Network technicians need to replace a failed mains supply in a 1U switch while the switch keeps running from its second supply. We need a hot-pluggable AC power supply module for the bay at the back of that switch. It feeds the electronics, about 100 W, and eighteen 30 W network ports.

One person works in a dark, crowded, dry indoor rack, with one free hand and no tools. The module must stay in the bay until it is released, and must not come out with its mains cord plugged in. Mains and output must each show their state. Air enters from inside the switch and leaves at the cord end.

| Item | Target or limit |
|---|---|
| Volume | 100,000 a year |
| Works cost | at most 45 US dollars |
| Output | at least 650 W at 56 V DC |
| Mains | 100–240 V, at most 10 A, IEC 60320 C15 cord |
| Ride-through at full load | at least 12 ms |
| Air temperature rise | at most 20 K |
| Cooling openings | at most 5 mm wide |
| Mass | at most 1.4 kg |
| Projection from bay | at most 45 mm |
| Thumb force to release | at most 15 N |
| Withdrawal pull | 150 N |
| Downward load at outer end | 50 N |
| Cord pull | 50 N |
| Safety | IEC 62368-1 |

Fixed by the switch, measured from the bay's mouth, left side and floor:

| Interface | Size |
|---|---|
| Bay | 83 wide, 40.5 high |
| Card socket | 13 places, pitch 2.54, for a 1.6 board; floor 270 deep; centre 60.75 across; board underside 5 up |
| Cut-out in right wall, for retention | 8.5–32 deep, 6–31 up |
| Tab on floor, against upturned modules | 2.5 wide, 77 across, starts 248 deep |

---

**What the bay leaves me**

I make the case 82.5 wide and 40 high, which leaves 0.5 mm of play in width and, over the rating label, 0.4 mm in height. Its body is 260 long, and the main board runs on to 270 as the card edge. I rate the output at 715 W, a tenth over the request: 715 / 56 = 12.8 A. Allowing 90 W of loss on 100 V mains, the input is 805 / 100 = 8.1 A at unity power factor, so a 10 A inlet serves. The C15 cord fixes it as a C16.

The 90 W also sets the air. For a 20 K rise I need 90 / (1.2 × 1005 × 20) = 0.0037 m³/s, or 3.7 l/s. A 40 mm fan takes the full height, so the floor and cover are cut away around it. It could go on the outer face, but 40 of fan and 31.6 of inlet leave 10.9 mm, which the release tab needs, and the lamps have no place. The fan would also run in the heated air. I put it at the inner end, on the left, beside the 34 mm card edge. It blows forward along the heat sinks and out through a honeycomb of cells 3.45 across flats.

**Heat and stored energy under a low lid**

The five primary power devices lose 14 + 9 + 3 + 3 + 3 = 32 W. Bolting them to the case wall would save a sink. But 20 mm of 0.91 steel, 83 long, has 0.02 / (50 × 0.00091 × 0.083) = 5.3 K/W. Even with heat leaving both up and down, that is 85 K. So I use aluminium combs with eleven fins lying along the air. The secondary devices lose 23 W. The cost aim decides that both rows share one extruded profile, sawn to 83 and 42.

Ride-through needs a large capacitor on the 400 V bus. With 470 µF falling to 320 V I have ½ × 0.00047 × (400² − 320²) = 13.5 J. At about 750 W into the output stage that is 18 ms, or 14 ms for a capacitor 20% low. A 330 µF part would give 10 ms at the same tolerance. The can is 30 by 50. There is 32 mm between board and top liner, so it lies down.

Air takes the easy way round, so foam dams block the gap under the board and the lanes outside the liner. The liner is 0.4 polycarbonate film. It stands 4.4 mm in from the case sides because the case screws reach 4.0.

**Staying in, and letting go**

A captive thumbscrew would hold the module, but it is slow in a dark rack and does not care whether the cord is in. A sliding bolt with a coil spring needs a guide and more pieces, which the cost aim speaks against. I use one leaf of 301 stainless, three-quarter hard and 1.0 thick, riveted to the right wall. Two catches pressed into it stand 2.9 mm proud. Their ramps slope at about 8 degrees for insertion, and their square front faces lock behind the front edge of the bay's cut-out. The leaf's tongue touches the bay's wall ahead of the cut-out, so about 2.2 mm engages.

The leaf bends over the front end of its pad. The catches are 50 mm from there and the thumb 74 mm. Taking the root width of 12 all along, I = 1 mm⁴, and drawing the catches flush takes 6 × 193,000 × 2.9 / (50² × (3 × 74 − 50)) = 7.8 N. The leaf is also bent 1 degree further out than it sits, so that it rests firmly on its stop. That adds about 2.3 N, for 10 N in all.

The slot in the front plate allows 4.6 mm of travel. At its inner end the thumb force is near 12 N. The weakest section, beside a slot in the leaf, is 8.6 wide: 12 × 70 / (8.6 / 6) = 590 MPa, against about 930 MPa yield. Full-hard strip would be stronger, but the catches have inner radii of only two thicknesses.

The tab moves toward the inlet and needs about 5.5 mm. A plug only as wide as the inlet's recess stops it after 4 mm, so the cord has to come out first. That margin is small for the slimmest plug, and wider plug bodies improve it. The catches have then moved 4 × 2.9 / 5.5 = 2.1 mm and stand 0.8 proud, and the play of 0.5 leaves only 0.3 to hold a module with its cord in. The tab must reach closer to the plug; how far is to be worked out against the widest C15 bodies, which need that room.

**Pulls on the front**

The shelf projects 39 mm and carries a low handle under the plug. It takes fingertips, not a fist; a taller handle would foul the cord. With 150 N on its middle hook, each half of the bar sees 75 × 16.5 = 1,240 N·mm if the posts can turn on their screws. At 6.5 by 4.6, less draft, that would be about 57 MPa, and PC-ABS yields near 55. Posts held fast would bring it down to 75 × 13 / 2 = 490 N·mm, or 22 MPa. The truth lies between, but the bar must not depend on its posts. So I make it 6 mm thick, which gives 1,240 / (6.5 × 5.9² / 6) = 33 MPa even if they turn, at the price of slower moulding. It still needs a pull test.

A load of 50 N on the shelf's lip acts 42.5 mm from where its sides end. The tongue there is 70.5 wide and 0.91 thick: 2,125 / 9.7 = 219 MPa. Mild DC01 may yield at 140, so the shelf is S355. Behind the tongue, the front plate's floor flange is cut to 50.7 wide by the notch for the earth lug. Alone it would see 50 × 53 / 7.0 = 379 MPa, far too much for DC01. The plate's wall and strap help to carry the moment, but their share must be worked out, and the plate's steel and flange chosen from it, before release.

The right wall is open for the latch just behind the front plate, so no side screw fits there. Instead a 9.6 mm strap runs from the plate's top edge to the top screw. It takes cord pull and keeps the plate from tipping when the shelf is loaded.

**Making 100,000 a year**

Base, cover and front frame are progressive-die parts in galvanised DX51D, 0.91 thick. Pre-coated strip avoids plating afterwards, and tapped collars avoid pressed-in nuts at the case screws. Both follow from the cost aim. Sheet of 1.5 would add 0.07 m² × 0.59 mm × 7,850 = 0.32 kg and break the mass limit. Bends have an inner radius of one thickness, with reliefs where two meet. The latch's rivet holes are pierced after the pad is formed, so that forming does not pull them oval.

Front plate and shelf are stamped, spot welded through the tongue, then painted. Handle and tab are moulded in PC-ABS V0, cored to walls near 2 except at the handle's bar and screws, with 1 degree of draft. Liners, pads, labels and foam are cut with steel-rule dies. The boards are 1.6 FR4, the main one with four layers. Fan, inlet, lamps, wound parts, semiconductors and fasteners are bought.

**Putting it together**

Standoffs and earth stud are pressed into the base and the latch is riveted on. Side dams, liner and floor dam follow. The board is built up with both sinks and the upright control board. It goes in with its card edge under the ear of the fan wall, and takes eight screws. Then comes the fan. The front, complete with inlet, lamps and handle, slides over the latch's tongue and is screwed down. Earth lug and leads are connected, and the thumb tab is pushed on while pliers hold the tongue. Front frame and cover close the case. All ten case screws are countersunk, so the case slides freely.

**Check against the brief**

- Hot plugging: a blocking diode keeps the switch's supply from feeding back into the module. The order in which the card's contacts meet isn't in the model yet; it must be settled before release, then tested.
- Output: rated 715 W at 56 V; to be tested. The control loops are not yet tuned, and the supervisors' firmware is not written.
- Mains: C16 inlet, 8.1 A at 100 V by calculation; to be tested.
- Ride-through: 14 ms with a low capacitor; regulation down to 320 V is to be tested.
- Air rise: I estimate 5 l/s through the case, about 15 K; to be tested. The bridge rectifier is the hot spot, with an estimated junction near 120 °C at 100 V.
- Cooling openings: met, 4.0 corner to corner in the honeycomb and 4.2 in the fan guard.
- Mass: met, 1.2 kg estimated.
- Projection: met, 39 mm.
- Release: met by calculation, 10 N.
- One hand, no tools: thumb on the tab and fingertips on the handle, about 50 mm apart; to be tried in a rack.
- Staying in with the cord plugged in: missed with slim plugs, which leave the catches only 0.3 mm of hold. The tab's reach is to be worked out, then tested with the slimmest and widest plugs.
- Withdrawal pull: the handle's bar holds by calculation, at 13 to 33 MPa, depending on how firmly its posts are held; it is to be pull-tested, and its screws and the spot welds need the same test.
- Downward load: the shelf holds by calculation, 219 MPa; the front plate isn't shown to hold, and its steel and flange are to be settled as above. The welds and the front plate are to be tested.
- Cord pull: to be tested, chiefly the inlet's snap arms.
- Bay, socket, cut-out and floor tab: met. With the case midway in its play, the card edge is centred at 60.75; its underside is 5 up. The catches lie 9 to about 29 deep and 6.5 to 30.5 up. A keyway 3.5 wide and 13 long clears the tab, which stops an upturned module before its card edge strikes.
- Status: two lamps are fitted; to be tested once the firmware that drives them is written.
- IEC 62368-1: to be tested.
- Cost: not costed; parts and labour are to be priced against the 45 dollars before release. The shared sink profile, one-piece latch, pre-galvanised strip and tapped collars serve it.
- Volume: the processes suit 100,000 a year, but press, moulding, assembly and test times are still to be worked out.

The model below doesn't have the closer tab, the order of the card's contacts or the settled front plate yet. It may not go to tooling like that, so these changes and the pricing hold up its release.

design.py (build123d, millimetres) builds the pieces and their assembly, and ends with product, the parts list, where each made piece names the folder of its shop programs. Its other words: bodies: what moves as one, the first standing still; joins: how the copies of a body hold; joints: a tree, each at 0 in the pose drawn; stops: copies that meet at the end of a range; cables: drawn only; order: each copy with the way it comes from, and how far; show: about six seconds of the product at work; part_of: the larger machine; limbs: a latch, tab or flap that bends as part of its piece; yearly: how many are made in a year; spec: the ratings, loads, sizes and flows of such a product; tools: tool points with their payload. Part 1 of 2:

FILE: design.py
"""Hot-swap 715 W AC power supply for a 1U network switch. x runs across, y from the front plate inward, z up."""
from math import hypot, radians, sin, tan

from build123d import *


W, H, L = 82.5, 40, 260
T = 0.91                                            # the case's sheet, and its inner bend radius
M, BEND, GAP, SEAM = T / 2, 2 * T, 0.1, 0.3         # middle of the sheet, end of a bend, flat beyond it, gap at butting edges
RELIEF = 2.4                                        # corners where two bends meet are notched
WALL_H, FLANGE_Z = 39, 30
RIM_Y, TOP_RIM_Y, SEAM_Y = 3.5, 3, 16.9             # ends of the front plate's rims; front edge of the cover
SCREW_Z, TOP_SCREW, RIGHT_SCREWS = 33.9, (70.5, 22.2), (47.6, 238)
LEFT_SCREWS, FRAME_SCREWS = (47.6, 220), (10, 23)
FLOOR_SCREWS = ((8, 20), (W - 8, 20))
HEAD_D, FAN_HEAD_D, HEAD_H, COLLAR_H = 5.5, 6.4, 0.6, 1
SLOT_L, SLOT_W, SLOT_PITCH, SLOT_Y = 10.2, 1.8, 21.65, 12.7
LIP_X, LIP_Y, JOGGLE_Y, JOGGLE_L = 5.5, 27, 14.95, T / tan(radians(30))
REST_Y, REST_Z, REST_L, REST_W, REST_H = 34, 34.2, 12.6, 2, 1.2
DIAMONDS, DIAMOND_L, DIAMOND_H = ((44.4, 6.9), (33.7, 4.6)), 13, 3.8
NICK_PITCH, NICK_R = 18, 1.8
CARD_SLOT = (4, 8)                                  # heights of the rear opening
KEYWAY_X, KEYWAY_L = (75, 78.5), 13                 # takes a tab on the bay's floor, which stops an upturned unit before its card edge strikes

# Front
HEX_AF, HEX_PITCH, HEX_X, HEX_Z = 3.45, 4.4, 3.9, 5
LAMPS, LAMP_Z, LAMP_D, LAMP_HOLE = (10.9, 32.6), 31.7, 6.6, 5
INLET_X, INLET_Z, INLET_FACE, INLET_CUT, INLET_L = 57.1, 22.3, (31.6, 26), (27.5, 20), 17
PIN_L, INLET_PINS = 22, {"line": (-7, -2, -3), "neutral": (7, -2, -3), "earth": (0, 2, 0)}    # IEC 60320 C16: from outside, line is on the left
TIE_X, TIE_SLOTS = 76.3, (31.6, 27.9)               # for a cable tie round the cord
SHELF_Y, SHELF_LIP = -39, 4.5
LAP_X, LAP_Y = 6, 14                                # the shelf's tongue under the front plate
STRAP_X, STRAP_W = W / 2 + 1.5 * SLOT_PITCH, SLOT_L - 2 * SEAM    # the front plate's strap to the top screw

# Latch
LEAF_T, LATCH_Z, LEAF_RISE, LEAF_END = 1, 18.5, 1.3, 77
PAD_X, PAD_Y, PAD_L, PAD_W = W - 1.5, 59, 19, 13    # the leaf lies on a sunk pad, and bends over its front end
RIVETS, RIVET_D, LEAF_BEND = (65, 74), 2.5, 4 * LEAF_T
ROOT_W, SHOULDER_W, TONGUE_W, TONGUE_Y = 12, 24, 11, -18
CATCH_Y, CATCH_Z, CATCH_L, CATCH_H = 9, 9.8, 20, 2.3
CATCH_R = 2 * LEAF_T                                # inner radius at a catch's crown and at its foot
LATCH_ANGLE, PRELOAD = 4.5, 1                       # degrees: its range, and how much further out it is bent than it sits
TAB_GRIP, BARB, BARB_L, LEAD_IN = 0.08, 0.35, 3, 0.8
TONGUE_X = W - T - LEAF_T / 2                       # middle of the tongue, which presses on the front plate's rim
STROKE = PAD_Y * tan(radians(LATCH_ANGLE))          # its travel in the front plate
TAB_X, TAB_Y, TAB_W, TAB_L, TAB_H, TAB_RIBS = 78.2, -15, 10, 12, 15.6, 2.4

# Handle
HANDLE_X, HANDLE_Y, HANDLE_H, HANDLE_L = 33, -34, 10.2, 13
BAR_H, BAR_L, HOOK_W, POST_X, POST_W, FLARE = 6.5, 6, 10.6, 21.8, 7, 1.2
FOOT_X, FOOT_L, FOOT_W, FOOT_H = 27.2, 23.5, 2.6, 2.6
HANDLE_SCREWS = ((-POST_X, 9), (POST_X, 9))
DRAFT = 1

# Fan: 40 x 28, holes 32 apart
FAN, FAN_L, FAN_PITCH, FAN_X, FAN_HUB = 40, 28, 32, 21.9, 19
FAN_Y = L - T - FAN_L
NOTCH_X, NOTCH_Y = FAN_X + FAN / 2 + 0.5, FAN_Y - 0.7
FAN_SCREWS = [(FAN_X + i * FAN_PITCH / 2, H / 2 + k * FAN_PITCH / 2) for i in (-1, 1) for k in (-1, 1)]
GUARD_RINGS, GUARD_SLOT = ((13.8, 1.6), (19.1, 5)), 4.2    # outer radius of each ring of slots, and width of its spokes
EAR_X, EAR_Z, REAR_SCREW = (42.8, 53), (14, 35), (49, 24.5)    # ties the fan's wall to the cover

# Labels: centre, and size
LABEL_T = 0.1
RATING_LABEL, RATING_SIZE = (31.5, 188.5), (51.5, 74)
CODE_LABELS, CODE_SIZE = ((19.3, -3), (57.6, -3)), (29, 5)
NOTICE_LABEL, NOTICE_SIZE = (35.5, -13), (56, 13)

# Boards and insulation
PCB, BOARD_Z, BOARD_X, BOARD_Y = 1.6, 5, 5, 27
DECK = BOARD_Z + PCB
STANDOFF_D, STANDOFFS = 5.4, ((9.5, 31.5), (73, 31.5), (9.5, 63), (73, 95), (9, 161), (73.3, 161), (41, 225), (69.5, 244.5))
STUD, LUG_Z, WASHER_T = (34, 20), T + 0.5, 0.7
CARD_W, CARD_Y, FINGER_PITCH, FINGERS, KEY = 34, 270, 2.54, 13, 4
CARD_X = W - BOARD_X - CARD_W / 2
MAINS_PLUG, FAN_PLUG, LAMP_PLUG = (71.6, 45), (47.5, 245.5), (11, 183.5)
CONTROL_X, CONTROL_Y, CONTROL_L, CONTROL_H, CONTROL_LIFT, HEADER_UP = 45.2, 131, 42, 27, 2.5, 3
FILM, LINER_X, LINER_Y, LINER_H = 0.4, 4.4, (25.5, 229), 38
LANE_Z = 20                                         # the lamps' leads run outside the liner at this height

# Foam dams keep the air from passing under the board and outside the liner
DAM_W, FLOOR_DAM, SIDE_DAM = 5, (W - 2 * BOARD_X, 5), (FLANGE_Z - BEND - SEAM, 4)    # length, and thickness before it is squeezed
FLOOR_DAM_Y, LEFT_DAMS, RIGHT_DAM = 68.7, (33, 168), 168

# Heat sinks and the devices on them
SINK_X, SINK_H, SINK_W, SPINE, EAVES, FIN, FIN_PITCH = 26, 31, 20, 4, 10, 1, 2.7
PAD_T, DEVICE_HOLE, SCREW_ROOM, SENSOR_T = 0.3, 20, 3.8, 0.5
FIN_LEVELS = [DEVICE_HOLE + i * ((SCREW_ROOM + FIN) / 2 + k * FIN_PITCH) for i, count in ((-1, 7), (1, 4)) for k in range(count)]
SINK_SCREW_X, SINK_FOOT = -5, (8, 7.3)
PRIMARY_SINK, SECONDARY_SINK = (71, 83), (187, 42)  # front end, and length
DEVICE_X = SINK_X + PAD_T
# Width, height, thickness, hole to top, and length of the leads' shoulders
TO_220, TO_247, GBU = (10, 16, 4.7, 3.4, 3.3), (15.9, 21, 5, 6.2, 4.5), (22, 18.5, 3.6, 3.4, 2.2)
BRIDGE_Y, BOOST_SWITCH_Y, BOOST_DIODE_Y, HALF_BRIDGE_Y = 83.5, 105, 120.5, (133.5, 146.5)
RECTIFIER_Y, BLOCKING_Y = (193.3, 204.8), 219.5
PRIMARY_DEVICES = {BRIDGE_Y: GBU, BOOST_SWITCH_Y: TO_247, **dict.fromkeys((BOOST_DIODE_Y, *HALF_BRIDGE_Y), TO_220)}
SECONDARY_DEVICES = {**dict.fromkeys(RECTIFIER_Y, TO_220), BLOCKING_Y: TO_247}
DEVICES, SENSED = PRIMARY_DEVICES | SECONDARY_DEVICES, (BRIDGE_Y, BLOCKING_Y)    # the hottest device on each sink carries a thermistor
PRIMARY_SCREWS, SECONDARY_SCREWS = (92, 146), (192, 223)

# Large parts on the main board: their pins, the section of a lead (round, or flat), and where each stands (x, y, angle)
THIN, PIN, WINDING, LEAD_PLAY, LEAD_X = 0.7, 0.9, 1.4, 0.3, 2.7
TO_220_LEAD, TO_247_LEAD, GBU_LEAD, SNAP_IN = (0.5, 0.9), (0.6, 1.2), (0.55, 1.25), (0.8, 1.5)
SWITCH_PINS = [(LEAD_X, 5.45 * k) for k in (-1, 0, 1)]
STAGGERED_PINS = [(LEAD_X, -2.54), (LEAD_X + 3.8, 0), (LEAD_X, 2.54)]
BRIDGE_PINS = [(LEAD_X, 5.08 * (k - 1.5)) for k in range(4)]
SENSOR_PINS = [(4.8, -1), (4.8, 1)]
FILTER_PINS = [(-7.5, -5), (-7.5, 5), (7.5, -5), (7.5, 5)]
RING_PINS = [(-6, 0), (6, 0)]
BULK_D, BULK_L, BULK_PINS = 30, 50, [(-5, 28), (5, 28)]
MAIN_PINS = [(-2, -14), (10, -14), (-13, 14), (-4, 14), (5, 14), (12, 14)]
BIAS_PINS = [(-7, -6.5), (-2, -6.5), (3, -6.5), (7, -6.5), (-6, 6.5), (-1, 6.5)]
GATE_PINS = [(-3, -4), (0, -4), (-3, 4), (0, 4), (3.5, 1), (3.5, 4)]
HEADER_PITCH = 2
HEADER_PINS = [(0, HEADER_PITCH * (k - 7.5)) for k in range(16)]
HEADER_X = CONTROL_X - PCB - HEADER_PITCH / 2
ON_BOARD = {
    "Filter choke": (FILTER_PINS, WINDING, [(52.5, 57.5, 90), (27.5, 56.5, 90)]),
    "Boost choke": (RING_PINS, WINDING, [(52, 84.5, 0)]),    # it faces the air that leaves the devices, 7 clear of the bulk capacitor's vent
    "Resonant choke": (RING_PINS, WINDING, [(54.5, 168, 90)]),
    "Bulk capacitor": (BULK_PINS, SNAP_IN, [(62, 127, 0)]),
    "Main transformer": (MAIN_PINS, WINDING, [(59, 194, 0)]),
    "Bias transformer": (BIAS_PINS, PIN, [(32.5, 174, 0)]),
    "Gate transformer": (GATE_PINS, PIN, [(43, 158.5, 0)]),
    "Pin header": (HEADER_PINS, THIN, [(HEADER_X, CONTROL_Y, 0)]),
    "Bridge rectifier": (BRIDGE_PINS, GBU_LEAD, [(DEVICE_X, BRIDGE_Y, 0)]),
    "Boost transistor": (SWITCH_PINS, TO_247_LEAD, [(DEVICE_X, BOOST_SWITCH_Y, 0)]),
    "Power transistor": (STAGGERED_PINS, TO_220_LEAD, [(DEVICE_X, y, 0) for y in HALF_BRIDGE_Y]),
    "Boost diode": (STAGGERED_PINS[::2], TO_220_LEAD, [(DEVICE_X, BOOST_DIODE_Y, 0)]),
    "Output diode": (STAGGERED_PINS[::2], TO_220_LEAD, [(DEVICE_X, y, 0) for y in RECTIFIER_Y]),
    "Blocking diode": (SWITCH_PINS[::2], TO_247_LEAD, [(DEVICE_X, BLOCKING_Y, 0)]),
    "Thermistor": (SENSOR_PINS, (0.5, 0.5), [(DEVICE_X + DEVICES[y][2], y, 0) for y in SENSED]),
}

UP = (Align.CENTER, Align.CENTER, Align.MIN)
DOWN = (Align.CENTER, Align.CENTER, Align.MAX)


def across(y):
    """Sketch plane in x and z; extrusions run toward the front."""
    return Plane.XZ.offset(-y)


def facing(point, normal):
    return Plane(point, z_dir=normal).location


def skin(path, shift, radius):
    """A face of bent sheet: the middle line with its corners rounded, shifted to its left."""
    points = [Vector(p) for p in path]
    ways = [(b - a).normalized() for a, b in zip(points, points[1:])]
    left = lambda way: Vector(-way.Y, way.X) * shift
    edges, last = [], points[0] + left(ways[0])
    for corner, a, b in zip(points[1:], ways, ways[1:]):
        setback = radius * tan(radians(a.get_angle(b)) / 2)
        start, end = corner - a * setback + left(a), corner + b * setback + left(b)
        edges += [Edge.make_line(last, start), Edge.make_tangent_arc(start, a, end)]
        last = end
    return Wire(edges + [Edge.make_line(last, points[-1] + left(ways[-1]))])


def strip(path, t=T):
    """Section of bent sheet along a middle line; bends have an inner radius of t."""
    left, right = skin(path, t / 2, 1.5 * t), skin(path, -t / 2, 1.5 * t)
    return Face(Wire([*right.edges(), Edge.make_line(right @ 1, left @ 1), *left.edges(), Edge.make_line(left @ 0, right @ 0)]))


def block(x0, x1, y0, y1, z0, z1, mode=Mode.ADD):
    with Locations(((x0 + x1) / 2, (y0 + y1) / 2, (z0 + z1) / 2)):
        Box(abs(x1 - x0), abs(y1 - y0), abs(z1 - z0), mode=mode)


def notch(*limits):
    block(*limits, mode=Mode.SUBTRACT)


def holes(places, d, depth):
    with Locations(*places):
        Cylinder(d / 2, depth, align=DOWN, mode=Mode.SUBTRACT)


def countersinks(places, head=HEAD_D):
    with Locations(*places):
        CounterSinkHole(head / 2 - HEAD_H, head / 2, T, 90)


def collars(places):
    """Drawn collars, tapped M3, behind the face that the screw enters. They hold nearly four turns, tightened to 0.4 Nm."""
    with Locations(*places):
        Cylinder((3 + T) / 2, T + COLLAR_H, align=DOWN)
    holes(places, 3, T + COLLAR_H)


def bridge(y, z, length, width, depth, angle):
    """A strip of the right wall, slit along both sides and pushed in."""
    hump = [(0, -length / 2), (-depth, depth - length / 2), (-depth, length / 2 - depth), (0, length / 2)]
    with Locations(Location((W, y, z), (angle, 0, 0))):
        Box(2 * T, length, width, mode=Mode.SUBTRACT)
        add(Solid.extrude(Face(Wire.make_polygon([(u, v, -width / 2) for u, v in hump + [(u - T, v) for u, v in hump[::-1]]])), (0, 0, width)))


def leads(name, top=0):
    """Round pins, down through the main board."""
    pins, d, _ = ON_BOARD[name]
    with Locations(*[(x, y, top) for x, y in pins]):
        Cylinder(d / 2, top + PCB + 1, align=DOWN)


def flat_leads(name, root, top, straight):
    """Flat leads that leave a body at x = root; those that stand further out are cranked at 45 degrees after a straight length."""
    pins, (t, width), _ = ON_BOARD[name]
    for x, y in pins:
        path = [(root, top), *[(root, top - straight), (x, top - straight - (x - root))] * (x > root), (x, -PCB - 1)]
        corners = [(u + i * t / 2, y - width / 2, z) for i in (-1, 1) for u, z in path[::i]]
        add(Solid.extrude(Face(Wire.make_polygon(corners)), (0, width, 0)))


def honeycomb(x, z, columns, rows):
    return [(x + (i + k % 2 / 2) * HEX_PITCH, z + k * HEX_PITCH * sin(radians(60))) for k in rows for i in columns]


def top_screw(inset=0):
    return [facing((*TOP_SCREW, H - inset), (0, 0, 1))]


def left_screws(ys, inset=0):
    return [facing((inset, y, SCREW_Z), (-1, 0, 0)) for y in ys]


def right_screws(inset=0):
    return [facing((W - inset, y, SCREW_Z), (1, 0, 0)) for y in RIGHT_SCREWS]


def rear_screw(inset=0):
    return [facing((REAR_SCREW[0], L - inset, REAR_SCREW[1]), (0, 1, 0))]


def from_below(points, z=0):
    return [facing((x, y, z), (0, 0, -1)) for x, y in points]


def fan_screws():
    return [facing((x, L, z), (0, 1, 0)) for x, z in FAN_SCREWS]


def handle_screws():
    return from_below([(HANDLE_X + x, HANDLE_Y + y) for x, y in HANDLE_SCREWS])


def on_board(name):
    return [Location((x, y, DECK), angle) for x, y, angle in ON_BOARD[name][2]]


def lead_hole(name):
    lead = ON_BOARD[name][1]
    return round((hypot(*lead) if isinstance(lead, tuple) else lead) + LEAD_PLAY, 1)


def finger_x(k):
    return CARD_X + (k - (FINGERS - 1) / 2) * FINGER_PITCH


def make_base():
    front, window = RIM_Y + SEAM, PAD_W / 2
    with BuildPart() as base:
        with BuildSketch(across(L)):
            add(strip([(M, WALL_H), (M, M), (W - M, M), (W - M, WALL_H)]))
        extrude(amount=L - front)
        notch(0, T, front, SEAM_Y, SHELF_LIP, H)
        notch(LAP_X - SEAM, W - LAP_X + SEAM, front, LAP_Y + SEAM, 0, T)
        notch(*KEYWAY_X, L - KEYWAY_L, L, 0, T)
        # Fan wall folded from the left side, floor open under the fan, lip under the card edge
        notch(0, NOTCH_X, NOTCH_Y, L, 0, RELIEF)
        notch(0, W - T, L - 4, L, 0, H)
        notch(0, W, L - 4, L, 0, RELIEF)
        with BuildSketch(Plane.YZ.offset(NOTCH_X)):
            add(strip([(L - 4, M), (L - M, M), (L - M, CARD_SLOT[0])]))
        extrude(amount=KEYWAY_X[0] - NOTCH_X)
        with BuildSketch(Plane.XY.offset(RELIEF)):
            add(strip([(M, L - 4), (M, L - M), (NOTCH_X - 0.3, L - M)]))
        extrude(amount=WALL_H - RELIEF)
        with BuildSketch(across(L)):
            with Locations(*FAN_SCREWS):
                RectangleRounded(FAN - FAN_PITCH - 0.2, FAN - FAN_PITCH, 1)
        extrude(amount=T)
        with BuildSketch(Plane.XY.offset(EAR_Z[0])):
            add(strip([(NOTCH_X - 0.3, L - M), (EAR_X[0], L - M), (EAR_X[0] + JOGGLE_L, L - T - M), (EAR_X[1], L - T - M)]))
        extrude(amount=EAR_Z[1] - EAR_Z[0])
        with BuildSketch(across(L).shift_origin((FAN_X, L, H / 2))):
            for radius, spoke in GUARD_RINGS[::-1]:
                Circle(radius)
                Circle(radius - GUARD_SLOT, mode=Mode.SUBTRACT)
                with PolarLocations(0, 2, 45, 180):
                    Rectangle(2 * radius + 1, spoke, mode=Mode.SUBTRACT)
            with Locations((0, (RELIEF + WALL_H - H) / 2)):
                Rectangle(FAN - 3.5, WALL_H - RELIEF - 3, mode=Mode.INTERSECT)
        extrude(amount=T, mode=Mode.SUBTRACT)
        # Latch window, and two small windows
        with BuildSketch(Plane.YZ.offset(W).shift_origin((W, 0, LATCH_Z))):
            Polygon((front, -7), (7, -7), (7, -13.5), (12, -13.5), (PAD_Y, -window), (PAD_Y, window), (12, 15), (front, 15), align=None)
            with Locations(*[(y, z - LATCH_Z) for y, z in DIAMONDS]):
                Polygon((-DIAMOND_L / 2, 0), (0, -DIAMOND_H / 2), (DIAMOND_L / 2, 0), (0, DIAMOND_H / 2), align=None)
        extrude(amount=-T, mode=Mode.SUBTRACT)
        # Two lanced bridges: the latch's pad, held along its top and bottom, and a rest for the cover
        bridge(PAD_Y + PAD_L / 2, LATCH_Z, PAD_W + 2 * (W - PAD_X), PAD_L, W - PAD_X, 90)
        bridge(REST_Y, REST_Z, REST_L, REST_W, REST_H, 0)
        countersinks(left_screws(LEFT_SCREWS + FRAME_SCREWS[1:]) + right_screws() + from_below(FLOOR_SCREWS))
        countersinks(fan_screws(), FAN_HEAD_D)
        collars(rear_screw(T))
        holes([facing((PAD_X, y, LATCH_Z), (1, 0, 0)) for y in RIVETS], RIVET_D + 0.1, T)
        # Seats of the self-clinching M3 standoffs and M4 earth stud
        holes(from_below(STANDOFFS), STANDOFF_D, T)
        holes(from_below([STUD]), 4, T)
    return base.part


def make_cover():
    with BuildPart() as cover:
        with BuildSketch(across(L - T - SEAM)):
            add(strip([(T + M, FLANGE_Z), (T + M, H - M), (W - T - M, H - M), (W - T - M, FLANGE_Z)]))
        extrude(amount=L - T - SEAM - SEAM_Y)
        # Rear flange, down to the card edge
        notch(0, W, L - 3, L, H - RELIEF, H)
        with BuildSketch(Plane.YZ.offset(NOTCH_X)):
            add(strip([(L - 3, H - M), (L - M, H - M), (L - M, CARD_SLOT[1])]))
        extrude(amount=W - T - RELIEF - NOTCH_X)
        block(NOTCH_X, W - T - SEAM, L - T, L, CARD_SLOT[1], FLANGE_Z)
        notch(0, NOTCH_X, NOTCH_Y, L, 0, H)
        notch(0, EAR_X[0] + JOGGLE_L + T, L - T, L, 0, EAR_Z[1] + SEAM)
        holes([(FAN_X + i * NICK_PITCH / 2, NOTCH_Y + 0.6, H) for i in (-1, 1)], 2 * NICK_R, T)
        # The flanges clear the latch and the front frame
        notch(W / 2, W, SEAM_Y, REST_Y + REST_L / 2 + 1, 0, REST_Z + REST_W / 2)
        notch(0, T + RELIEF, SEAM_Y, LIP_Y + 1, 0, H)
        countersinks(top_screw() + rear_screw())
        collars(left_screws(LEFT_SCREWS, T) + right_screws(T))
    return cover.part

def make_front_frame():
    front, rear, root = TOP_RIM_Y + SEAM, SEAM_Y - 0.4, JOGGLE_Y - 0.6
    with BuildPart() as frame:
        with BuildSketch(across(rear)):
            add(strip([(T + M, FLANGE_Z - 1), (T + M, H - M), (W - T - M, H - M), (W - T - M, LATCH_Z + TONGUE_W / 2 + 1)]))
        extrude(amount=rear - front)
        notch(W / 2, W, CATCH_Y - 1, rear, 0, REST_Z)
        # The left leg splices the front plate to the base, and a lip is joggled under the cover
        block(T, BEND, rear, LIP_Y, FLANGE_Z - 1, H - RELIEF)
        notch(LIP_X - 1, W - LIP_X + 1, root, rear, H - T, H)
        with BuildSketch(Plane.YZ.offset(LIP_X)):
            add(strip([(root, H - M), (JOGGLE_Y, H - M), (JOGGLE_Y + JOGGLE_L, H - T - M), (LIP_Y, H - T - M)]))
        extrude(amount=W - 2 * LIP_X)
        with BuildSketch(Plane.XY.offset(H)):
            for y, width in ((SLOT_Y, SLOT_W), (front, 2 * SLOT_W + 0.2)):
                with Locations((W / 2, y)):
                    with GridLocations(SLOT_PITCH, 0, 4, 1):
                        RectangleRounded(SLOT_L, width, 0.45)
        extrude(amount=-T, mode=Mode.SUBTRACT)
        holes(top_screw(T), 3.4, T)
        collars(left_screws(FRAME_SCREWS, T))
    return frame.part

def make_front_plate():
    rim_z, margin = SHELF_LIP + 0.5, BEND + T + GAP
    with BuildPart() as plate:
        with BuildSketch(Plane.YZ.offset(RELIEF)):
            add(strip([(FLOOR_SCREWS[0][1] + 4.5, T + M), (M, T + M), (M, H - M), (TOP_RIM_Y, H - M)]))
        extrude(amount=W - 2 * RELIEF)
        with BuildSketch(Plane.XY.offset(rim_z)):
            add(strip([(M, SEAM_Y - SEAM), (M, M), (W - M, M), (W - M, RIM_Y)]))
        extrude(amount=H - RELIEF - rim_z)
        # A strap dives through the frame's right notch to the top screw, and takes the cord's pull
        dive, low = TOP_RIM_Y + 0.75, H - 2 * T - M
        with BuildSketch(Plane.YZ.offset(STRAP_X - STRAP_W / 2)):
            add(strip([(TOP_RIM_Y, H - M), (dive, H - M), (dive + 2 * T, low), (CATCH_Y - 2, low)]))
        extrude(amount=STRAP_W)
        with BuildSketch(Plane.XY.offset(low - M)):
            middle = [(STRAP_X, CATCH_Y - 2), (TOP_SCREW[0], SLOT_Y), (TOP_SCREW[0], TOP_SCREW[1] + STRAP_W / 2)]
            Polygon(*[(x + i * STRAP_W / 2, y) for i in (1, -1) for x, y in middle[::i]], align=None)
        extrude(amount=T)
        # The floor flange carries the shelf, and clears only the earth lug
        notch(STUD[0] - 7, STUD[0] + 20, LAP_Y - 1, BOARD_Y, 0, BEND)
        with BuildSketch(across(T)):
            field = [(x, z) for x, z in honeycomb(HEX_X, HEX_Z, range(16), range(8)) if x < INLET_X - INLET_FACE[0] / 2 - 1.5 or z == HEX_Z]
            with Locations(*[(x, z) for x, z in field if min(hypot(x - lamp, z - LAMP_Z) for lamp in LAMPS) > 2]):
                RegularPolygon(HEX_AF / 2, 6, major_radius=False, rotation=30)
            with Locations((margin, T + margin)):   # the outer cells stop one thickness short of the bends
                Rectangle(W, H, align=Align.MIN, mode=Mode.INTERSECT)
            with Locations(*[(x, LAMP_Z) for x in LAMPS]):
                Circle(LAMP_D / 2 + 0.4, mode=Mode.SUBTRACT)
                Circle(LAMP_HOLE / 2)
            with Locations((INLET_X, INLET_Z)):
                RectangleRounded(*INLET_CUT, 1)
            with Locations(*[(TIE_X, z) for z in TIE_SLOTS]):
                RectangleRounded(3.4, 2.4, 0.6)
        extrude(amount=T, mode=Mode.SUBTRACT)
        # Slot for the latch's tongue; its ends are the two stops
        notch(TONGUE_X - LEAF_T / 2 - STROKE, W, 0, BEND + GAP, LATCH_Z - TONGUE_W / 2 - BARB - SEAM, LATCH_Z + TONGUE_W / 2 + BARB + SEAM)
        countersinks(left_screws(FRAME_SCREWS[:1]))
        collars(from_below(FLOOR_SCREWS, T) + top_screw(2 * T))
    return plate.part


def make_shelf():
    with BuildPart() as shelf:
        with BuildSketch(across(RIM_Y)):
            add(strip([(M, SHELF_LIP), (M, M), (W - M, M), (W - M, SHELF_LIP)]))
        extrude(amount=RIM_Y - SHELF_Y)
        notch(0, W, SHELF_Y, SHELF_Y + RELIEF, 0, RELIEF)
        with BuildSketch(Plane.YZ.offset(RELIEF)):
            add(strip([(SHELF_Y + RELIEF, M), (SHELF_Y + M, M), (SHELF_Y + M, SHELF_LIP)]))
        extrude(amount=W - 2 * RELIEF)
        block(LAP_X, W - LAP_X, RIM_Y, LAP_Y, 0, T)
        countersinks(handle_screws())
    return shelf.part


def catch(face, skew):
    """A round bead that sinks into the leaf along x, blended into the face that lies so far over the leaf's middle."""
    radius, patch = CATCH_R + LEAF_T / 2, (0, CATCH_L + 1, -CATCH_Z / 2, CATCH_Z / 2, -CATCH_H)
    with BuildPart(mode=Mode.PRIVATE) as bead:
        with Locations(Plane((0, 0, CATCH_H - radius), (-CATCH_H, 0, -CATCH_L), (CATCH_L, skew * CATCH_L, -CATCH_H))):
            Cylinder(radius + face, 3 * CATCH_L)
        block(*patch, face)
        block(*patch, 2 * CATCH_H, mode=Mode.INTERSECT)
        fillet(bead.edges().filter_by(GeomType.ELLIPSE).filter_by_position(Axis.Z, face - GAP, face + GAP), radius - face)
    return bead.part


def under_leaf(lift):
    """All that lies inboard of the leaf's inner face (lift 0) or of its outer face (lift LEAF_T)."""
    root, slope = PAD_X + LEAF_T / 2, tan(radians(LEAF_RISE))
    rising = lambda y: (root + (PAD_Y - y) * slope, y)
    face = skin([(root, LEAF_END + 8), rising(PAD_Y), rising(CATCH_Y - 2), (TONGUE_X, RIM_Y + 1), (TONGUE_X, TONGUE_Y - 8)], lift - LEAF_T / 2, LEAF_BEND + LEAF_T / 2)
    with BuildPart(mode=Mode.PRIVATE) as solid:
        with BuildSketch():
            with BuildLine():
                add(face)
                Polyline(face @ 0, (W - 15, LEAF_END + 8), (W - 15, TONGUE_Y - 8), face @ 1)
            make_face()
        extrude(amount=SHOULDER_W, both=True)
        # Two catches: an 8 degree ramp going in, a square face against coming out
        for i in (-1, 1):
            add(Plane((*rising(CATCH_Y - 0.6), i * CATCH_Z), (-slope, 1, 0), (1, slope, 0)) * catch(lift - LEAF_T / 2, -i * 0.1))
    return solid.part


def leaf_outline():
    half = [(LEAF_END, ROOT_W / 2), (PAD_Y, ROOT_W / 2), (CATCH_Y, SHOULDER_W / 2), (CATCH_Y, TONGUE_W / 2), (TONGUE_Y + 1.2, TONGUE_W / 2), (TONGUE_Y, TONGUE_W / 2 - LEAD_IN)]
    with BuildSketch(mode=Mode.PRIVATE) as outline:
        Polygon(*half, *[(y, -z) for y, z in half[::-1]], align=None)
        fillet(outline.vertices(), 0.4)
        # Barbs that bite into the thumb tab
        for y in (TONGUE_Y + 1.5, TONGUE_Y + 1.5 + BARB_L):
            Polygon((y, TONGUE_W / 2), (y, -TONGUE_W / 2), (y + BARB_L, -TONGUE_W / 2 - BARB), (y + BARB_L, TONGUE_W / 2 + BARB), align=None)
        with Locations(*[(y, 0) for y in RIVETS]):
            Circle(RIVET_D / 2 + 0.05, mode=Mode.SUBTRACT)
        with Locations((PAD_Y - 6.5, 0)):
            RectangleRounded(9, 4.2, 1.5, mode=Mode.SUBTRACT)
    return outline.sketch


def make_latch_leaf():
    with BuildPart() as leaf:
        add(under_leaf(LEAF_T))
        add(under_leaf(0), mode=Mode.SUBTRACT)
        with BuildSketch(Plane.YZ):
            add(leaf_outline())
        extrude(amount=W + 5, mode=Mode.INTERSECT)
    return leaf.part


def tab_form():
    with BuildPart(mode=Mode.PRIVATE) as form:
        with BuildSketch():
            RectangleRounded(TAB_W, TAB_L, 0.8)
        extrude(amount=TAB_H, taper=DRAFT)
        fillet(form.edges().group_by(Axis.Z)[-1], 0.4)
        with Locations(*[Location((TAB_W / 2 + 0.3, (k - 1.5) * TAB_RIBS, 0), (0, -DRAFT, 0)) for k in range(4)]):
            Cylinder(0.65, 3 * TAB_H, mode=Mode.SUBTRACT)
    return form.part


def make_thumb_tab():
    slot, depth = TONGUE_X - TAB_X, TAB_Y + TAB_L / 2 - TONGUE_Y
    with BuildPart() as tab:
        add(tab_form())
        # Cored from the rear; the tongue, held in pliers ahead of the front plate, is pressed into two flared grooves
        with BuildSketch(across(TAB_L / 2)):
            with Locations((slot, TAB_H / 2)):
                Rectangle(LEAF_T - TAB_GRIP, TONGUE_W - TAB_GRIP)
        extrude(amount=depth, mode=Mode.SUBTRACT)
        with BuildSketch(across(TAB_L / 2)):
            with Locations((slot, TAB_H / 2)):
                Rectangle(LEAF_T + LEAD_IN / 2, TONGUE_W + LEAD_IN / 2)
        extrude(amount=LEAD_IN, taper=20, mode=Mode.SUBTRACT)
        with BuildSketch(across(TAB_L / 2)):
            half = [(slot, TONGUE_W / 2 - 1.3), (slot - 1.9, TONGUE_W / 2 - 1.3), (slot - 1.9, TAB_H / 2 - 1.9), (1.9 - TAB_W / 2, TAB_H / 2 - 1.9)]
            Polygon(*[(x, TAB_H / 2 + z) for x, z in half], *[(x, TAB_H / 2 - z) for x, z in half[::-1]], align=None)
        extrude(amount=TAB_L - 2, taper=DRAFT, mode=Mode.SUBTRACT)
    return tab.part


def post(x, width):
    return [(x - width / 2, 0), (x + width / 2, 0), (x + width / 2 + FLARE, HANDLE_L), (x - width / 2 - FLARE, HANDLE_L)]


def handle_form():
    with BuildPart(mode=Mode.PRIVATE) as form:
        with BuildSketch() as posts:
            for x, width in ((-POST_X, POST_W), (0, HOOK_W), (POST_X, POST_W)):
                Polygon(*post(x, width), align=None)
            fillet(posts.vertices(), 1)
        extrude(amount=HANDLE_H, taper=DRAFT)
        fillet(form.edges().group_by(Axis.Z)[-1], 0.6)
        with BuildSketch(Plane.YZ):
            with Locations((3.4, HANDLE_H - 3.4)):
                Rectangle(4, 4, align=(Align.MAX, Align.MIN))
                Circle(3.5, mode=Mode.SUBTRACT)
        extrude(amount=HOOK_W, both=True, mode=Mode.SUBTRACT)
        with BuildSketch():
            with Locations((0, BAR_L / 2 + 0.3)):
                Rectangle(2 * POST_X, BAR_L)
        extrude(amount=BAR_H, taper=DRAFT)
        # Feet that bear on the shelf when the unit is pushed home by its handle
        with BuildSketch():
            for i in (-1, 1):
                with Locations((i * FOOT_X, (FOOT_L + HANDLE_L - 4) / 2)):
                    SlotOverall(FOOT_L - HANDLE_L + 4, FOOT_W, rotation=90)
        extrude(amount=FOOT_H, taper=DRAFT)
    return form.part


def make_handle():
    with BuildPart() as handle:
        add(handle_form())
        # The middle post is a hook for a finger
        with BuildSketch(Plane.YZ):
            Polygon((BAR_L + 0.6, 0), (HANDLE_L, 0), (HANDLE_L, HANDLE_H - 1.6), (BAR_L + 0.8, HANDLE_H - 4.2), align=None)
        extrude(amount=HOOK_W, both=True, mode=Mode.SUBTRACT)
        # Posts and hook cored from below, with pilot holes for the screws
        with BuildSketch():
            with Locations((0, BAR_L / 2 + 0.5)):
                SlotOverall(HOOK_W - 3.4, 1.8)
        extrude(amount=HANDLE_H - 3, taper=DRAFT, mode=Mode.SUBTRACT)
        with BuildSketch():
            with Locations((-POST_X, 3.7), (POST_X, 3.7)):
                Rectangle(POST_W - 3.4, 3.4)
        extrude(amount=HANDLE_H - 2, taper=DRAFT, mode=Mode.SUBTRACT)
        with Locations(*HANDLE_SCREWS):
            Cone(1.28, 1.18, HANDLE_H - 2, align=UP, mode=Mode.SUBTRACT)
    return handle.part


def label(size, cut_at=None):
    with BuildPart() as film:
        with BuildSketch():
            RectangleRounded(*size, 1.2)
            if cut_at:
                with Locations(cut_at):
                    RectangleRounded(10, 10, 1, align=(Align.MIN, Align.MAX), mode=Mode.SUBTRACT)
        extrude(amount=LABEL_T)
    return film.part


def make_rating_label():
    return label(RATING_SIZE)


def make_code_label():
    return label(CODE_SIZE)


def make_notice_label():
    return label(NOTICE_SIZE, (HANDLE_X + FOOT_X - FOOT_W / 2 - 0.3 - NOTICE_LABEL[0], HANDLE_Y + FOOT_L + 0.3 - NOTICE_LABEL[1]))


def make_liner():
    side, floor = LINER_X + FILM / 2, T + FILM / 2
    with BuildPart() as liner:
        with BuildSketch(across(LINER_Y[1])):
            add(strip([(side, LINER_H), (side, floor), (W - side, floor), (W - side, LINER_H)], FILM))
        extrude(amount=LINER_Y[1] - LINER_Y[0])
        # A flap screens the inlet's terminals from the latch window
        block(W - LINER_X - FILM, W - LINER_X, CATCH_Y, LINER_Y[0], BOARD_Z, LINER_H)
        notch(0, BOARD_X, LAMP_PLUG[1] - 2.5, LAMP_PLUG[1] + 2.5, LANE_Z - 1, H)    # for the lamps' leads, on the output side
        holes(from_below(STANDOFFS, T), STANDOFF_D + 0.6, FILM)
    return liner.part


def make_top_liner():
    with BuildPart() as liner:
        with BuildSketch():
            RectangleRounded(W - 2 * LINER_X, LINER_Y[1] - LIP_Y - 1, 2, align=Align.MIN)
        extrude(amount=FILM)
    return liner.part


def dam(length, thickness):
    with BuildPart() as foam:
        with BuildSketch():
            RectangleRounded(length, DAM_W, 0.5)
        extrude(amount=thickness)
    return foam.part


def make_floor_dam():
    return dam(*FLOOR_DAM)


def make_side_dam():
    return dam(*SIDE_DAM)


def heat_sink(extent, devices, screws):
    """Extruded comb; the devices lie on its back (x = 0), under the two top fins. Its foot is set back from their pads."""
    start, length = extent
    with BuildPart() as sink:
        with BuildSketch(across(length)) as section:
            with Locations((0, SINK_H)):
                Rectangle(SPINE, SINK_H - 1, align=Align.MAX)
            with Locations((SINK_SCREW_X, 0)):
                Rectangle(*SINK_FOOT, align=(Align.CENTER, Align.MIN))
            for z in FIN_LEVELS:
                with Locations((-SINK_W, z)):
                    Rectangle(SINK_W + (EAVES if z in FIN_LEVELS[-2:] else -SPINE / 2), FIN, align=(Align.MIN, Align.CENTER))
            fillet(section.vertices(), 0.4)
        extrude(amount=length)
        holes([facing((0, y - start, DEVICE_HOLE), (1, 0, 0)) for y in devices], 3, SPINE)
        holes(from_below([(SINK_SCREW_X, y - start) for y in screws]), 3, SPINE + 0.5)
    return sink.part


def make_primary_sink():
    return heat_sink(PRIMARY_SINK, PRIMARY_DEVICES, PRIMARY_SCREWS)


def make_secondary_sink():
    return heat_sink(SECONDARY_SINK, SECONDARY_DEVICES, SECONDARY_SCREWS)


def thermal_pad(extent, devices):
    start, length = extent
    with BuildPart() as pad:
        with BuildSketch():
            with Locations((-1, 1)):                # it stands 1 over the sink's sawn ends
                RectangleRounded(length + 2, DEVICE_HOLE + 5.8, 1, align=Align.MIN)
            with Locations(*[(y - start, DEVICE_HOLE) for y in devices]):
                Circle(1.6, mode=Mode.SUBTRACT)
        extrude(amount=PAD_T)
    return pad.part


def make_primary_pad():
    return thermal_pad(PRIMARY_SINK, PRIMARY_DEVICES)


def make_secondary_pad():
    return thermal_pad(SECONDARY_SINK, SECONDARY_DEVICES)


def board_outline():
    key = finger_x(KEY)
    return [(BOARD_X, BOARD_Y), (W - BOARD_X, BOARD_Y), (W - BOARD_X, CARD_Y),
            (key + 0.9, CARD_Y), (key + 0.9, L + 1), (key - 0.9, L + 1), (key - 0.9, CARD_Y), (CARD_X - CARD_W / 2, CARD_Y),
            (CARD_X - CARD_W / 2, NOTCH_Y - 1), (BOARD_X, NOTCH_Y - 1)]


def sink_screws():
    return [(SINK_X + SINK_SCREW_X, y) for y in PRIMARY_SCREWS + SECONDARY_SCREWS]


def make_main_board():
    with BuildPart() as board:
        with BuildSketch() as outline:
            Polygon(*board_outline(), align=None)
            fillet(outline.vertices(), 0.6)
        extrude(amount=PCB)
        holes(from_below([*STANDOFFS, *sink_screws()]), 3.5, PCB)
        for name, (pins, *_) in ON_BOARD.items():
            holes([Pos(0, 0, -BOARD_Z) * place * Pos(pin) for place in on_board(name) for pin in pins], lead_hole(name), PCB)
    return board.part


def make_control_board():
    with BuildPart() as board:
        with BuildSketch():
            RectangleRounded(CONTROL_L, CONTROL_H, 1, align=(Align.CENTER, Align.MIN))
            with Locations(*[(-y, HEADER_UP) for _, y in HEADER_PINS]):
                Circle(lead_hole("Pin header") / 2, mode=Mode.SUBTRACT)
        extrude(amount=PCB)
    return board.part


def make_pin_header():
    height = CONTROL_LIFT + HEADER_UP
    with BuildPart() as header:
        Box(HEADER_PITCH, HEADER_PITCH * len(HEADER_PINS), CONTROL_LIFT + 1, align=UP)
        leads("Pin header", height + 0.35)
        with Locations(*[facing((0, y, height), (1, 0, 0)) for _, y in HEADER_PINS]):
            Cylinder(0.3, HEADER_PITCH / 2 + PCB + 0.8, align=UP)
    return header.part


def ring_choke(name, d, width):
    """A wound ring, upright on a base."""
    with BuildPart() as choke:
        with BuildSketch(Plane.XZ):
            with Locations((0, d / 2 + 1)):
                Circle(d / 2)
                Circle(d / 7, mode=Mode.SUBTRACT)
        extrude(amount=width / 2, both=True)
        fillet(choke.edges().filter_by(GeomType.CIRCLE), d / 7)
        Box(0.8 * d, width, 2, align=UP)
        leads(name)
    return choke.part


def transformer(name, width, length, height):
    """A ferrite core round a taped winding, on a pinned bobbin."""
    with BuildPart() as unit:
        Box(width, length, 0.12 * height, align=UP)
        Box(width, 0.5 * length, height, align=UP)
        with Locations((0, 0, 0.25 * height)):
            Cylinder(0.42 * min(width, length), 0.58 * height, align=UP)
        leads(name)
    return unit.part


def make_bulk_capacitor():
    with BuildPart() as can:
        with Locations(facing((0, 0, BULK_D / 2), (0, 1, 0))):
            Cylinder(BULK_D / 2, BULK_L)
        fillet(can.edges().filter_by(GeomType.CIRCLE), 1.2)
        t, width = SNAP_IN
        for x, y in BULK_PINS:
            block(x - width / 2, x + width / 2, BULK_L / 2, y, BULK_D / 2 - t, BULK_D / 2)
            block(x - width / 2, x + width / 2, y - t / 2, y + t / 2, -PCB - 1, BULK_D / 2)
    return can.part


def power_device(name):
    """A package with an insulated screw hole, its back on x = 0; the leads' shoulders end above the board."""
    pins, (t, lead), places = ON_BOARD[name]
    width, height, thickness, crown, shoulder = DEVICES[places[0][1]]
    foot = DEVICE_HOLE + crown - height
    with BuildPart() as device:
        block(0, thickness, -width / 2, width / 2, foot, foot + height)
        holes([facing((thickness, 0, DEVICE_HOLE), (1, 0, 0))], 3.2, thickness)
        flat_leads(name, LEAD_X, foot, shoulder)
        with Locations(*[(LEAD_X, y, foot) for _, y in pins]):
            Box(t, 1.7 * lead, shoulder, align=DOWN)
    return device.part


def make_thermistor():
    """A bead in the barrel of a ring lug, which lies on x = 0 under a device's screw."""
    with BuildPart() as sensor:
        with BuildSketch(Plane.YZ.shift_origin((0, 0, DEVICE_HOLE))):
            Circle(3.2)
            Rectangle(3, 8, align=(Align.CENTER, Align.MAX))
            Circle(1.6, mode=Mode.SUBTRACT)
        extrude(amount=SENSOR_T)
        with Locations((2, 0, DEVICE_HOLE - 5)):
            Cylinder(1.8, 6, align=DOWN)
        flat_leads("Thermistor", 2, DEVICE_HOLE - 11, 2)
    return sensor.part

def make_fan_frame():
    corners = [(x - FAN_X, z - H / 2) for x, z in FAN_SCREWS]
    with BuildPart() as frame:
        with BuildSketch(Plane.XY, Plane.XY.offset(FAN_L - 3)):
            RectangleRounded(FAN, FAN, 2)
        extrude(amount=3)
        with BuildSketch():
            Circle(FAN / 2 + 0.4)
            with Locations(*corners):
                Circle(3)
            Rectangle(2 * FAN, 2, rotation=45)
            Rectangle(2 * FAN, 2, rotation=-45)
            RectangleRounded(FAN, FAN, 2, mode=Mode.INTERSECT)
        extrude(amount=FAN_L)
        Cylinder(FAN / 2 - 1, FAN_L, align=UP, mode=Mode.SUBTRACT)
        holes(from_below(corners), 3.5, FAN_L)
        Cylinder(FAN_HUB / 2, 5, align=UP)
        with PolarLocations(FAN / 3, 4, 45):
            Box(FAN / 3, 1.5, 4, align=UP)
        Cylinder(1.5, 12, align=UP)
    return frame.part


def make_fan_rotor():
    with BuildPart() as rotor:
        with PolarLocations(FAN / 3, 5):
            with Locations(Location((0, 0, 15), (40, 0, 0))):
                Box(FAN / 2, 1, 20)
        Cylinder(FAN / 2 - 1.6, FAN_L, align=UP, mode=Mode.INTERSECT)
        with Locations((0, 0, 5.2)):
            Cylinder(FAN_HUB / 2, FAN_L - 7.5, align=UP)
        Cylinder(1.53, 12.2, align=UP, mode=Mode.SUBTRACT)
    return rotor.part

def make_inlet():
    """IEC 60320 C16: a C14 recess of 24.25 x 16.3 with a key rib; the earth pin is 3 longer. The panel's face is z = 0."""
    with BuildPart() as inlet:
        with BuildSketch():
            RectangleRounded(*INLET_FACE, 1.5)
        extrude(amount=2)
        fillet(inlet.edges().group_by(Axis.Z)[-1], 0.6)
        with BuildSketch():
            RectangleRounded(INLET_CUT[0] - 0.5, INLET_CUT[1] - 0.5, 1)
        extrude(amount=-INLET_L)
        for i in (-1, 1):                           # snap arms
            edge = i * (INLET_CUT[0] - 0.5) / 2
            notch(edge - i * 0.9, edge, -4, 4, -10, -0.5)
            with BuildSketch(Plane.XZ):
                Polygon((edge + i * 0.65, -T), (edge - i * 0.2, -T), (edge - i * 0.65, -10), (edge - i * 0.05, -10), align=None)
            extrude(amount=3, both=True)
        with BuildSketch(Plane.XY.offset(2)) as recess:
            Rectangle(24.25, 16.3)
            chamfer(recess.vertices().group_by(Axis.Y)[-1], 4.6)
            fillet(recess.vertices(), 2)
            with Locations((0, -16.3 / 2)):
                SlotOverall(7.6, 3.4, rotation=90, mode=Mode.SUBTRACT)
        extrude(amount=-INLET_L, mode=Mode.SUBTRACT)
        with Locations(*[(x, y, 0) for x, y, _ in INLET_PINS.values()]):
            Box(2, 4, INLET_L, align=DOWN, mode=Mode.SUBTRACT)
    return inlet.part


def make_inlet_pin():
    with BuildPart() as pin:
        Box(2, 4, PIN_L, align=DOWN)
        chamfer(pin.edges().group_by(Axis.Z)[-1], 0.5)
    return pin.part


def make_lamp_clip():
    with BuildPart() as clip:
        with BuildSketch(Plane.XZ):
            r = LAMP_HOLE / 2 - 0.05
            Polygon((1.5, 1), (LAMP_D / 2 - 0.8, 1), (LAMP_D / 2, 0.3), (LAMP_D / 2, 0), (r, 0), (r, -T), (r + 0.4, -T), (r - 0.1, -4.5),
                    (1.9, -4.5), (1.55, -3.2), (1.9, -3.2), (1.9, -2.2), (1.5, -2.2), align=None)
        revolve(axis=Axis.Z)
    return clip.part


def make_led():
    with BuildPart() as led:
        Cylinder(1.5, 3.66, align=UP)
        with Locations((0, 0, 3.66)):
            Sphere(1.5)
        Cylinder(1.9, 1, align=UP)
        with Locations((-1.25, 0), (1.25, 0)):
            Box(0.5, 0.5, 4, align=DOWN)
    return led.part


def flat_screw(d, length, head=HEAD_D):
    """Countersunk, with the undercut head that is used in thin sheet."""
    with BuildPart() as screw:
        Cone(head / 2 - HEAD_H, head / 2, HEAD_H, align=DOWN)
        Cylinder(d / 2, length, align=DOWN)
        with PolarLocations(0, 2, 0, 180):
            Box(0.8 * d, 0.6, 1.3, align=DOWN, mode=Mode.SUBTRACT)
    return screw.part


def pan_screw(length):
    """M3, with a captive spring washer."""
    with BuildPart() as screw:
        Cylinder(2.8, 2.4 + WASHER_T, align=UP)
        fillet(screw.edges().sort_by(Axis.Z)[-1], 1.2)
        Cylinder(3, WASHER_T, align=UP)
        Cylinder(1.5, length - WASHER_T, align=DOWN)
        with Locations((0, 0, 2.4 + WASHER_T)):
            with PolarLocations(0, 2, 0, 180):
                Box(3, 0.7, 1.5, align=DOWN, mode=Mode.SUBTRACT)
    return screw.part


def make_rivet():
    with BuildPart() as rivet:
        Cylinder(2.5, 0.5, align=UP)
        Cylinder(RIVET_D / 2, LEAF_T + T, align=DOWN)
        with Locations((0, 0, -LEAF_T - T)):
            Cylinder(2, 0.6, align=DOWN)
        Cylinder(0.8, 6, mode=Mode.SUBTRACT)
    return rivet.part


def ring(outer, inner, height):
    with BuildPart() as part:
        Cylinder(outer / 2, height, align=UP)
        if inner:
            Hole(inner / 2)
    return part.part


def make_nut():
    with BuildPart() as nut:
        with BuildSketch():
            RegularPolygon(3.5, 6, major_radius=False)
            Circle(2, mode=Mode.SUBTRACT)
        extrude(amount=3.2)
    return nut.part


def make_earth_lug():
    with BuildPart() as lug:
        Cylinder(4, 0.8, align=UP)
        block(0, 9, -2, 2, 0, 0.8)
        with Locations(facing((8, 0, 2.1), (1, 0, 0))):
            Cylinder(2, 6, align=UP)
        Hole(2.15)
    return lug.part


if __name__ == "__main__":
    case_screw, short_screw, long_screw = flat_screw(3, 4), pan_screw(6), pan_screw(12)
    handle_screw, fan_screw, rivet = flat_screw(3, 8), flat_screw(4, 10, FAN_HEAD_D), make_rivet()
    standoff, clip, led, code_label = ring(STANDOFF_D, 3, BOARD_Z), make_lamp_clip(), make_led(), make_code_label()
    pin, filter_choke, side_dam = make_inlet_pin(), ring_choke("Filter choke", 23, 14), make_side_dam()
    switch, diode, thermistor = power_device("Power transistor"), power_device("Output diode"), make_thermistor()
    fan_place, inlet_place = Plane((FAN_X, FAN_Y, H / 2), (1, 0, 0), (0, 1, 0)).location, Location((INLET_X, 0, INLET_Z), (90, 0, 0))
    pad_place = lambda sink: Plane((SINK_X, sink[0], DECK), (0, 1, 0), (1, 0, 0)).location
    device_screw = lambda y: facing((DEVICE_X + DEVICES[y][2] + SENSOR_T * (y in SENSED), y, DECK + DEVICE_HOLE), (1, 0, 0))
    on_wall = lambda x, y, way: Plane((x, y, BEND + SIDE_DAM[0] / 2), (0, 0, 1), (way, 0, 0)).location
    assembly = Compound(children=[
        Location() * make_base(),  # Base-1
        Location() * make_cover(),  # Cover-1
        Location() * make_front_frame(),  # Front frame-1
        Location() * make_front_plate(),  # Front plate-1
        Location() * make_shelf(),  # Shelf-1
        Pos(0, 0, LATCH_Z) * make_latch_leaf(),  # Latch leaf-1
        Pos(TAB_X, TAB_Y, LATCH_Z - TAB_H / 2) * make_thumb_tab(),  # Thumb tab-1
        Pos(HANDLE_X, HANDLE_Y, T) * make_handle(),  # Handle-1
        Pos(*RATING_LABEL, H) * make_rating_label(),  # Rating label-1
        *[Pos(x, y, T) * code_label for x, y in CODE_LABELS],  # Code label
        Pos(*NOTICE_LABEL, T) * make_notice_label(),  # Notice label-1
        Location() * make_liner(),  # Liner-1
        Pos(LINER_X, LIP_Y + 1, H - T - FILM) * make_top_liner(),  # Top liner-1
        Pos(W / 2, FLOOR_DAM_Y, T + FILM) * make_floor_dam(),  # Floor dam-1
        *[place * side_dam for place in [*[on_wall(T, y, 1) for y in LEFT_DAMS], on_wall(W - T, RIGHT_DAM, -1)]],  # Side dam
        Pos(0, 0, BOARD_Z) * make_main_board(),  # Main board-1
        Plane((CONTROL_X, CONTROL_Y, DECK + CONTROL_LIFT), (0, -1, 0), (-1, 0, 0)).location * make_control_board(),  # Control board-1
        Pos(SINK_X, PRIMARY_SINK[0], DECK) * make_primary_sink(),  # Primary sink-1
        Pos(SINK_X, SECONDARY_SINK[0], DECK) * make_secondary_sink(),  # Secondary sink-1
        pad_place(PRIMARY_SINK) * make_primary_pad(),  # Primary pad-1
        pad_place(SECONDARY_SINK) * make_secondary_pad(),  # Secondary pad-1
        *[place * filter_choke for place in on_board("Filter choke")],  # Filter choke
        on_board("Boost choke")[0] * ring_choke("Boost choke", 28, 21),  # Boost choke-1
        on_board("Resonant choke")[0] * ring_choke("Resonant choke", 18, 11),  # Resonant choke-1
        on_board("Bulk capacitor")[0] * make_bulk_capacitor(),  # Bulk capacitor-1
        on_board("Main transformer")[0] * transformer("Main transformer", 35, 33, 30),  # Main transformer-1
        on_board("Bias transformer")[0] * transformer("Bias transformer", 17, 16, 16),  # Bias transformer-1
        on_board("Gate transformer")[0] * transformer("Gate transformer", 9.5, 11, 10),  # Gate transformer-1
        on_board("Pin header")[0] * make_pin_header(),  # Pin header-1
        on_board("Bridge rectifier")[0] * power_device("Bridge rectifier"),  # Bridge rectifier-1
        on_board("Boost transistor")[0] * power_device("Boost transistor"),  # Boost transistor-1
        *[place * switch for place in on_board("Power transistor")],  # Power transistor
        on_board("Boost diode")[0] * power_device("Boost diode"),  # Boost diode-1
        *[place * diode for place in on_board("Output diode")],  # Output diode
        on_board("Blocking diode")[0] * power_device("Blocking diode"),  # Blocking diode-1
        *[place * thermistor for place in on_board("Thermistor")],  # Thermistor
        fan_place * make_fan_frame(),  # Fan-1
        fan_place * make_fan_rotor(),  # Fan rotor-1
        inlet_place * make_inlet(),  # Inlet-1
        *[inlet_place * Pos(tip) * pin for tip in INLET_PINS.values()],  # Inlet pin
        *[Location((x, 0, LAMP_Z), (90, 0, 0)) * clip for x in LAMPS],  # Lamp clip
        *[Location((x, 3.2, LAMP_Z), (90, 0, 0)) * led for x in LAMPS],  # Lamp
        *[facing((PAD_X + LEAF_T, y, LATCH_Z), (1, 0, 0)) * rivet for y in RIVETS],  # Rivet
        *[Pos(x, y) * standoff for x, y in STANDOFFS],  # Standoff
        Pos(*STUD) * ring(4, 0, 8),  # Earth stud-1
        Pos(*STUD, T) * ring(8, 4.3, LUG_Z - T),  # Toothed washer-1
        Pos(*STUD, LUG_Z) * make_earth_lug(),  # Earth lug-1
        Pos(*STUD, LUG_Z + 0.8) * make_nut(),  # Earth nut-1
        *[place * case_screw for place in from_below(FLOOR_SCREWS) + left_screws(FRAME_SCREWS + LEFT_SCREWS) + right_screws() + top_screw() + rear_screw()],  # Case screw
        *[place * handle_screw for place in handle_screws()],  # Handle screw
        *[place * fan_screw for place in fan_screws()],  # Fan screw
        *[Pos(x, y, DECK) * short_screw for x, y in STANDOFFS],  # Board screw
        *[place * short_screw for place in from_below(sink_screws(), BOARD_Z)],  # Sink screw
        *[device_screw(y) * long_screw for y in DEVICES],  # Device screw
    ])


def copies(name, first, last=None):
    """Names of the copies 1 to first, or first to last."""
    return [f"{name}-{k}" for k in (range(first, last + 1) if last else range(1, first + 1))]


def made(name, material, finish, **more):
    return {name: {"folder": name.lower().replace(" ", "_"), "material": material, "finish": finish, **more}}


def bought(name, what, finish, material, grams, **more):
    return {name: {"bought": what, "finish": finish, "material": material, "grams": grams, **more}}


def thread(d, pitch, start, end, male=True):
    return [{"male": male, "d": d, "pitch": pitch, "from": [0, 0, start], "to": [0, 0, end]}]


def sprung_screw(name, length):
    return bought(name, f"pan head screw M3x{length} with captive spring washer", "zinc steel", "steel", 0.8, threads=thread(3, 0.5, 0, WASHER_T - length))


def put(names, way, travel=45):
    return {"put": [names] if isinstance(names, str) else names, "from": way, "travel": travel}


def wire(colour, d, *points):
    return {"d": d, "finish": colour + " plastic", "through": [["case", point, way] for point, way in points]}


def inlet_tab(name):
    x, up, tip = INLET_PINS[name]
    return [INLET_X + x, PIN_L - tip, INLET_Z + up], REAR


def mains_wire(colour, name, pin):
    """Soldered to its tab under a sleeve; nothing tall stands within 20 behind the tabs."""
    (tab, *_), _ = start = inlet_tab(name)
    x, y = MAINS_PLUG[0], MAINS_PLUG[1] + pin * 3.96
    return wire(colour, 2.6, start, ([(tab + x) / 2 - 3, y - 4, H - 6 + 1.5 * pin], [0.7, 0.7, 0]), ([x, y, DECK + 21], BELOW), ([x, y, DECK + 17], BELOW))
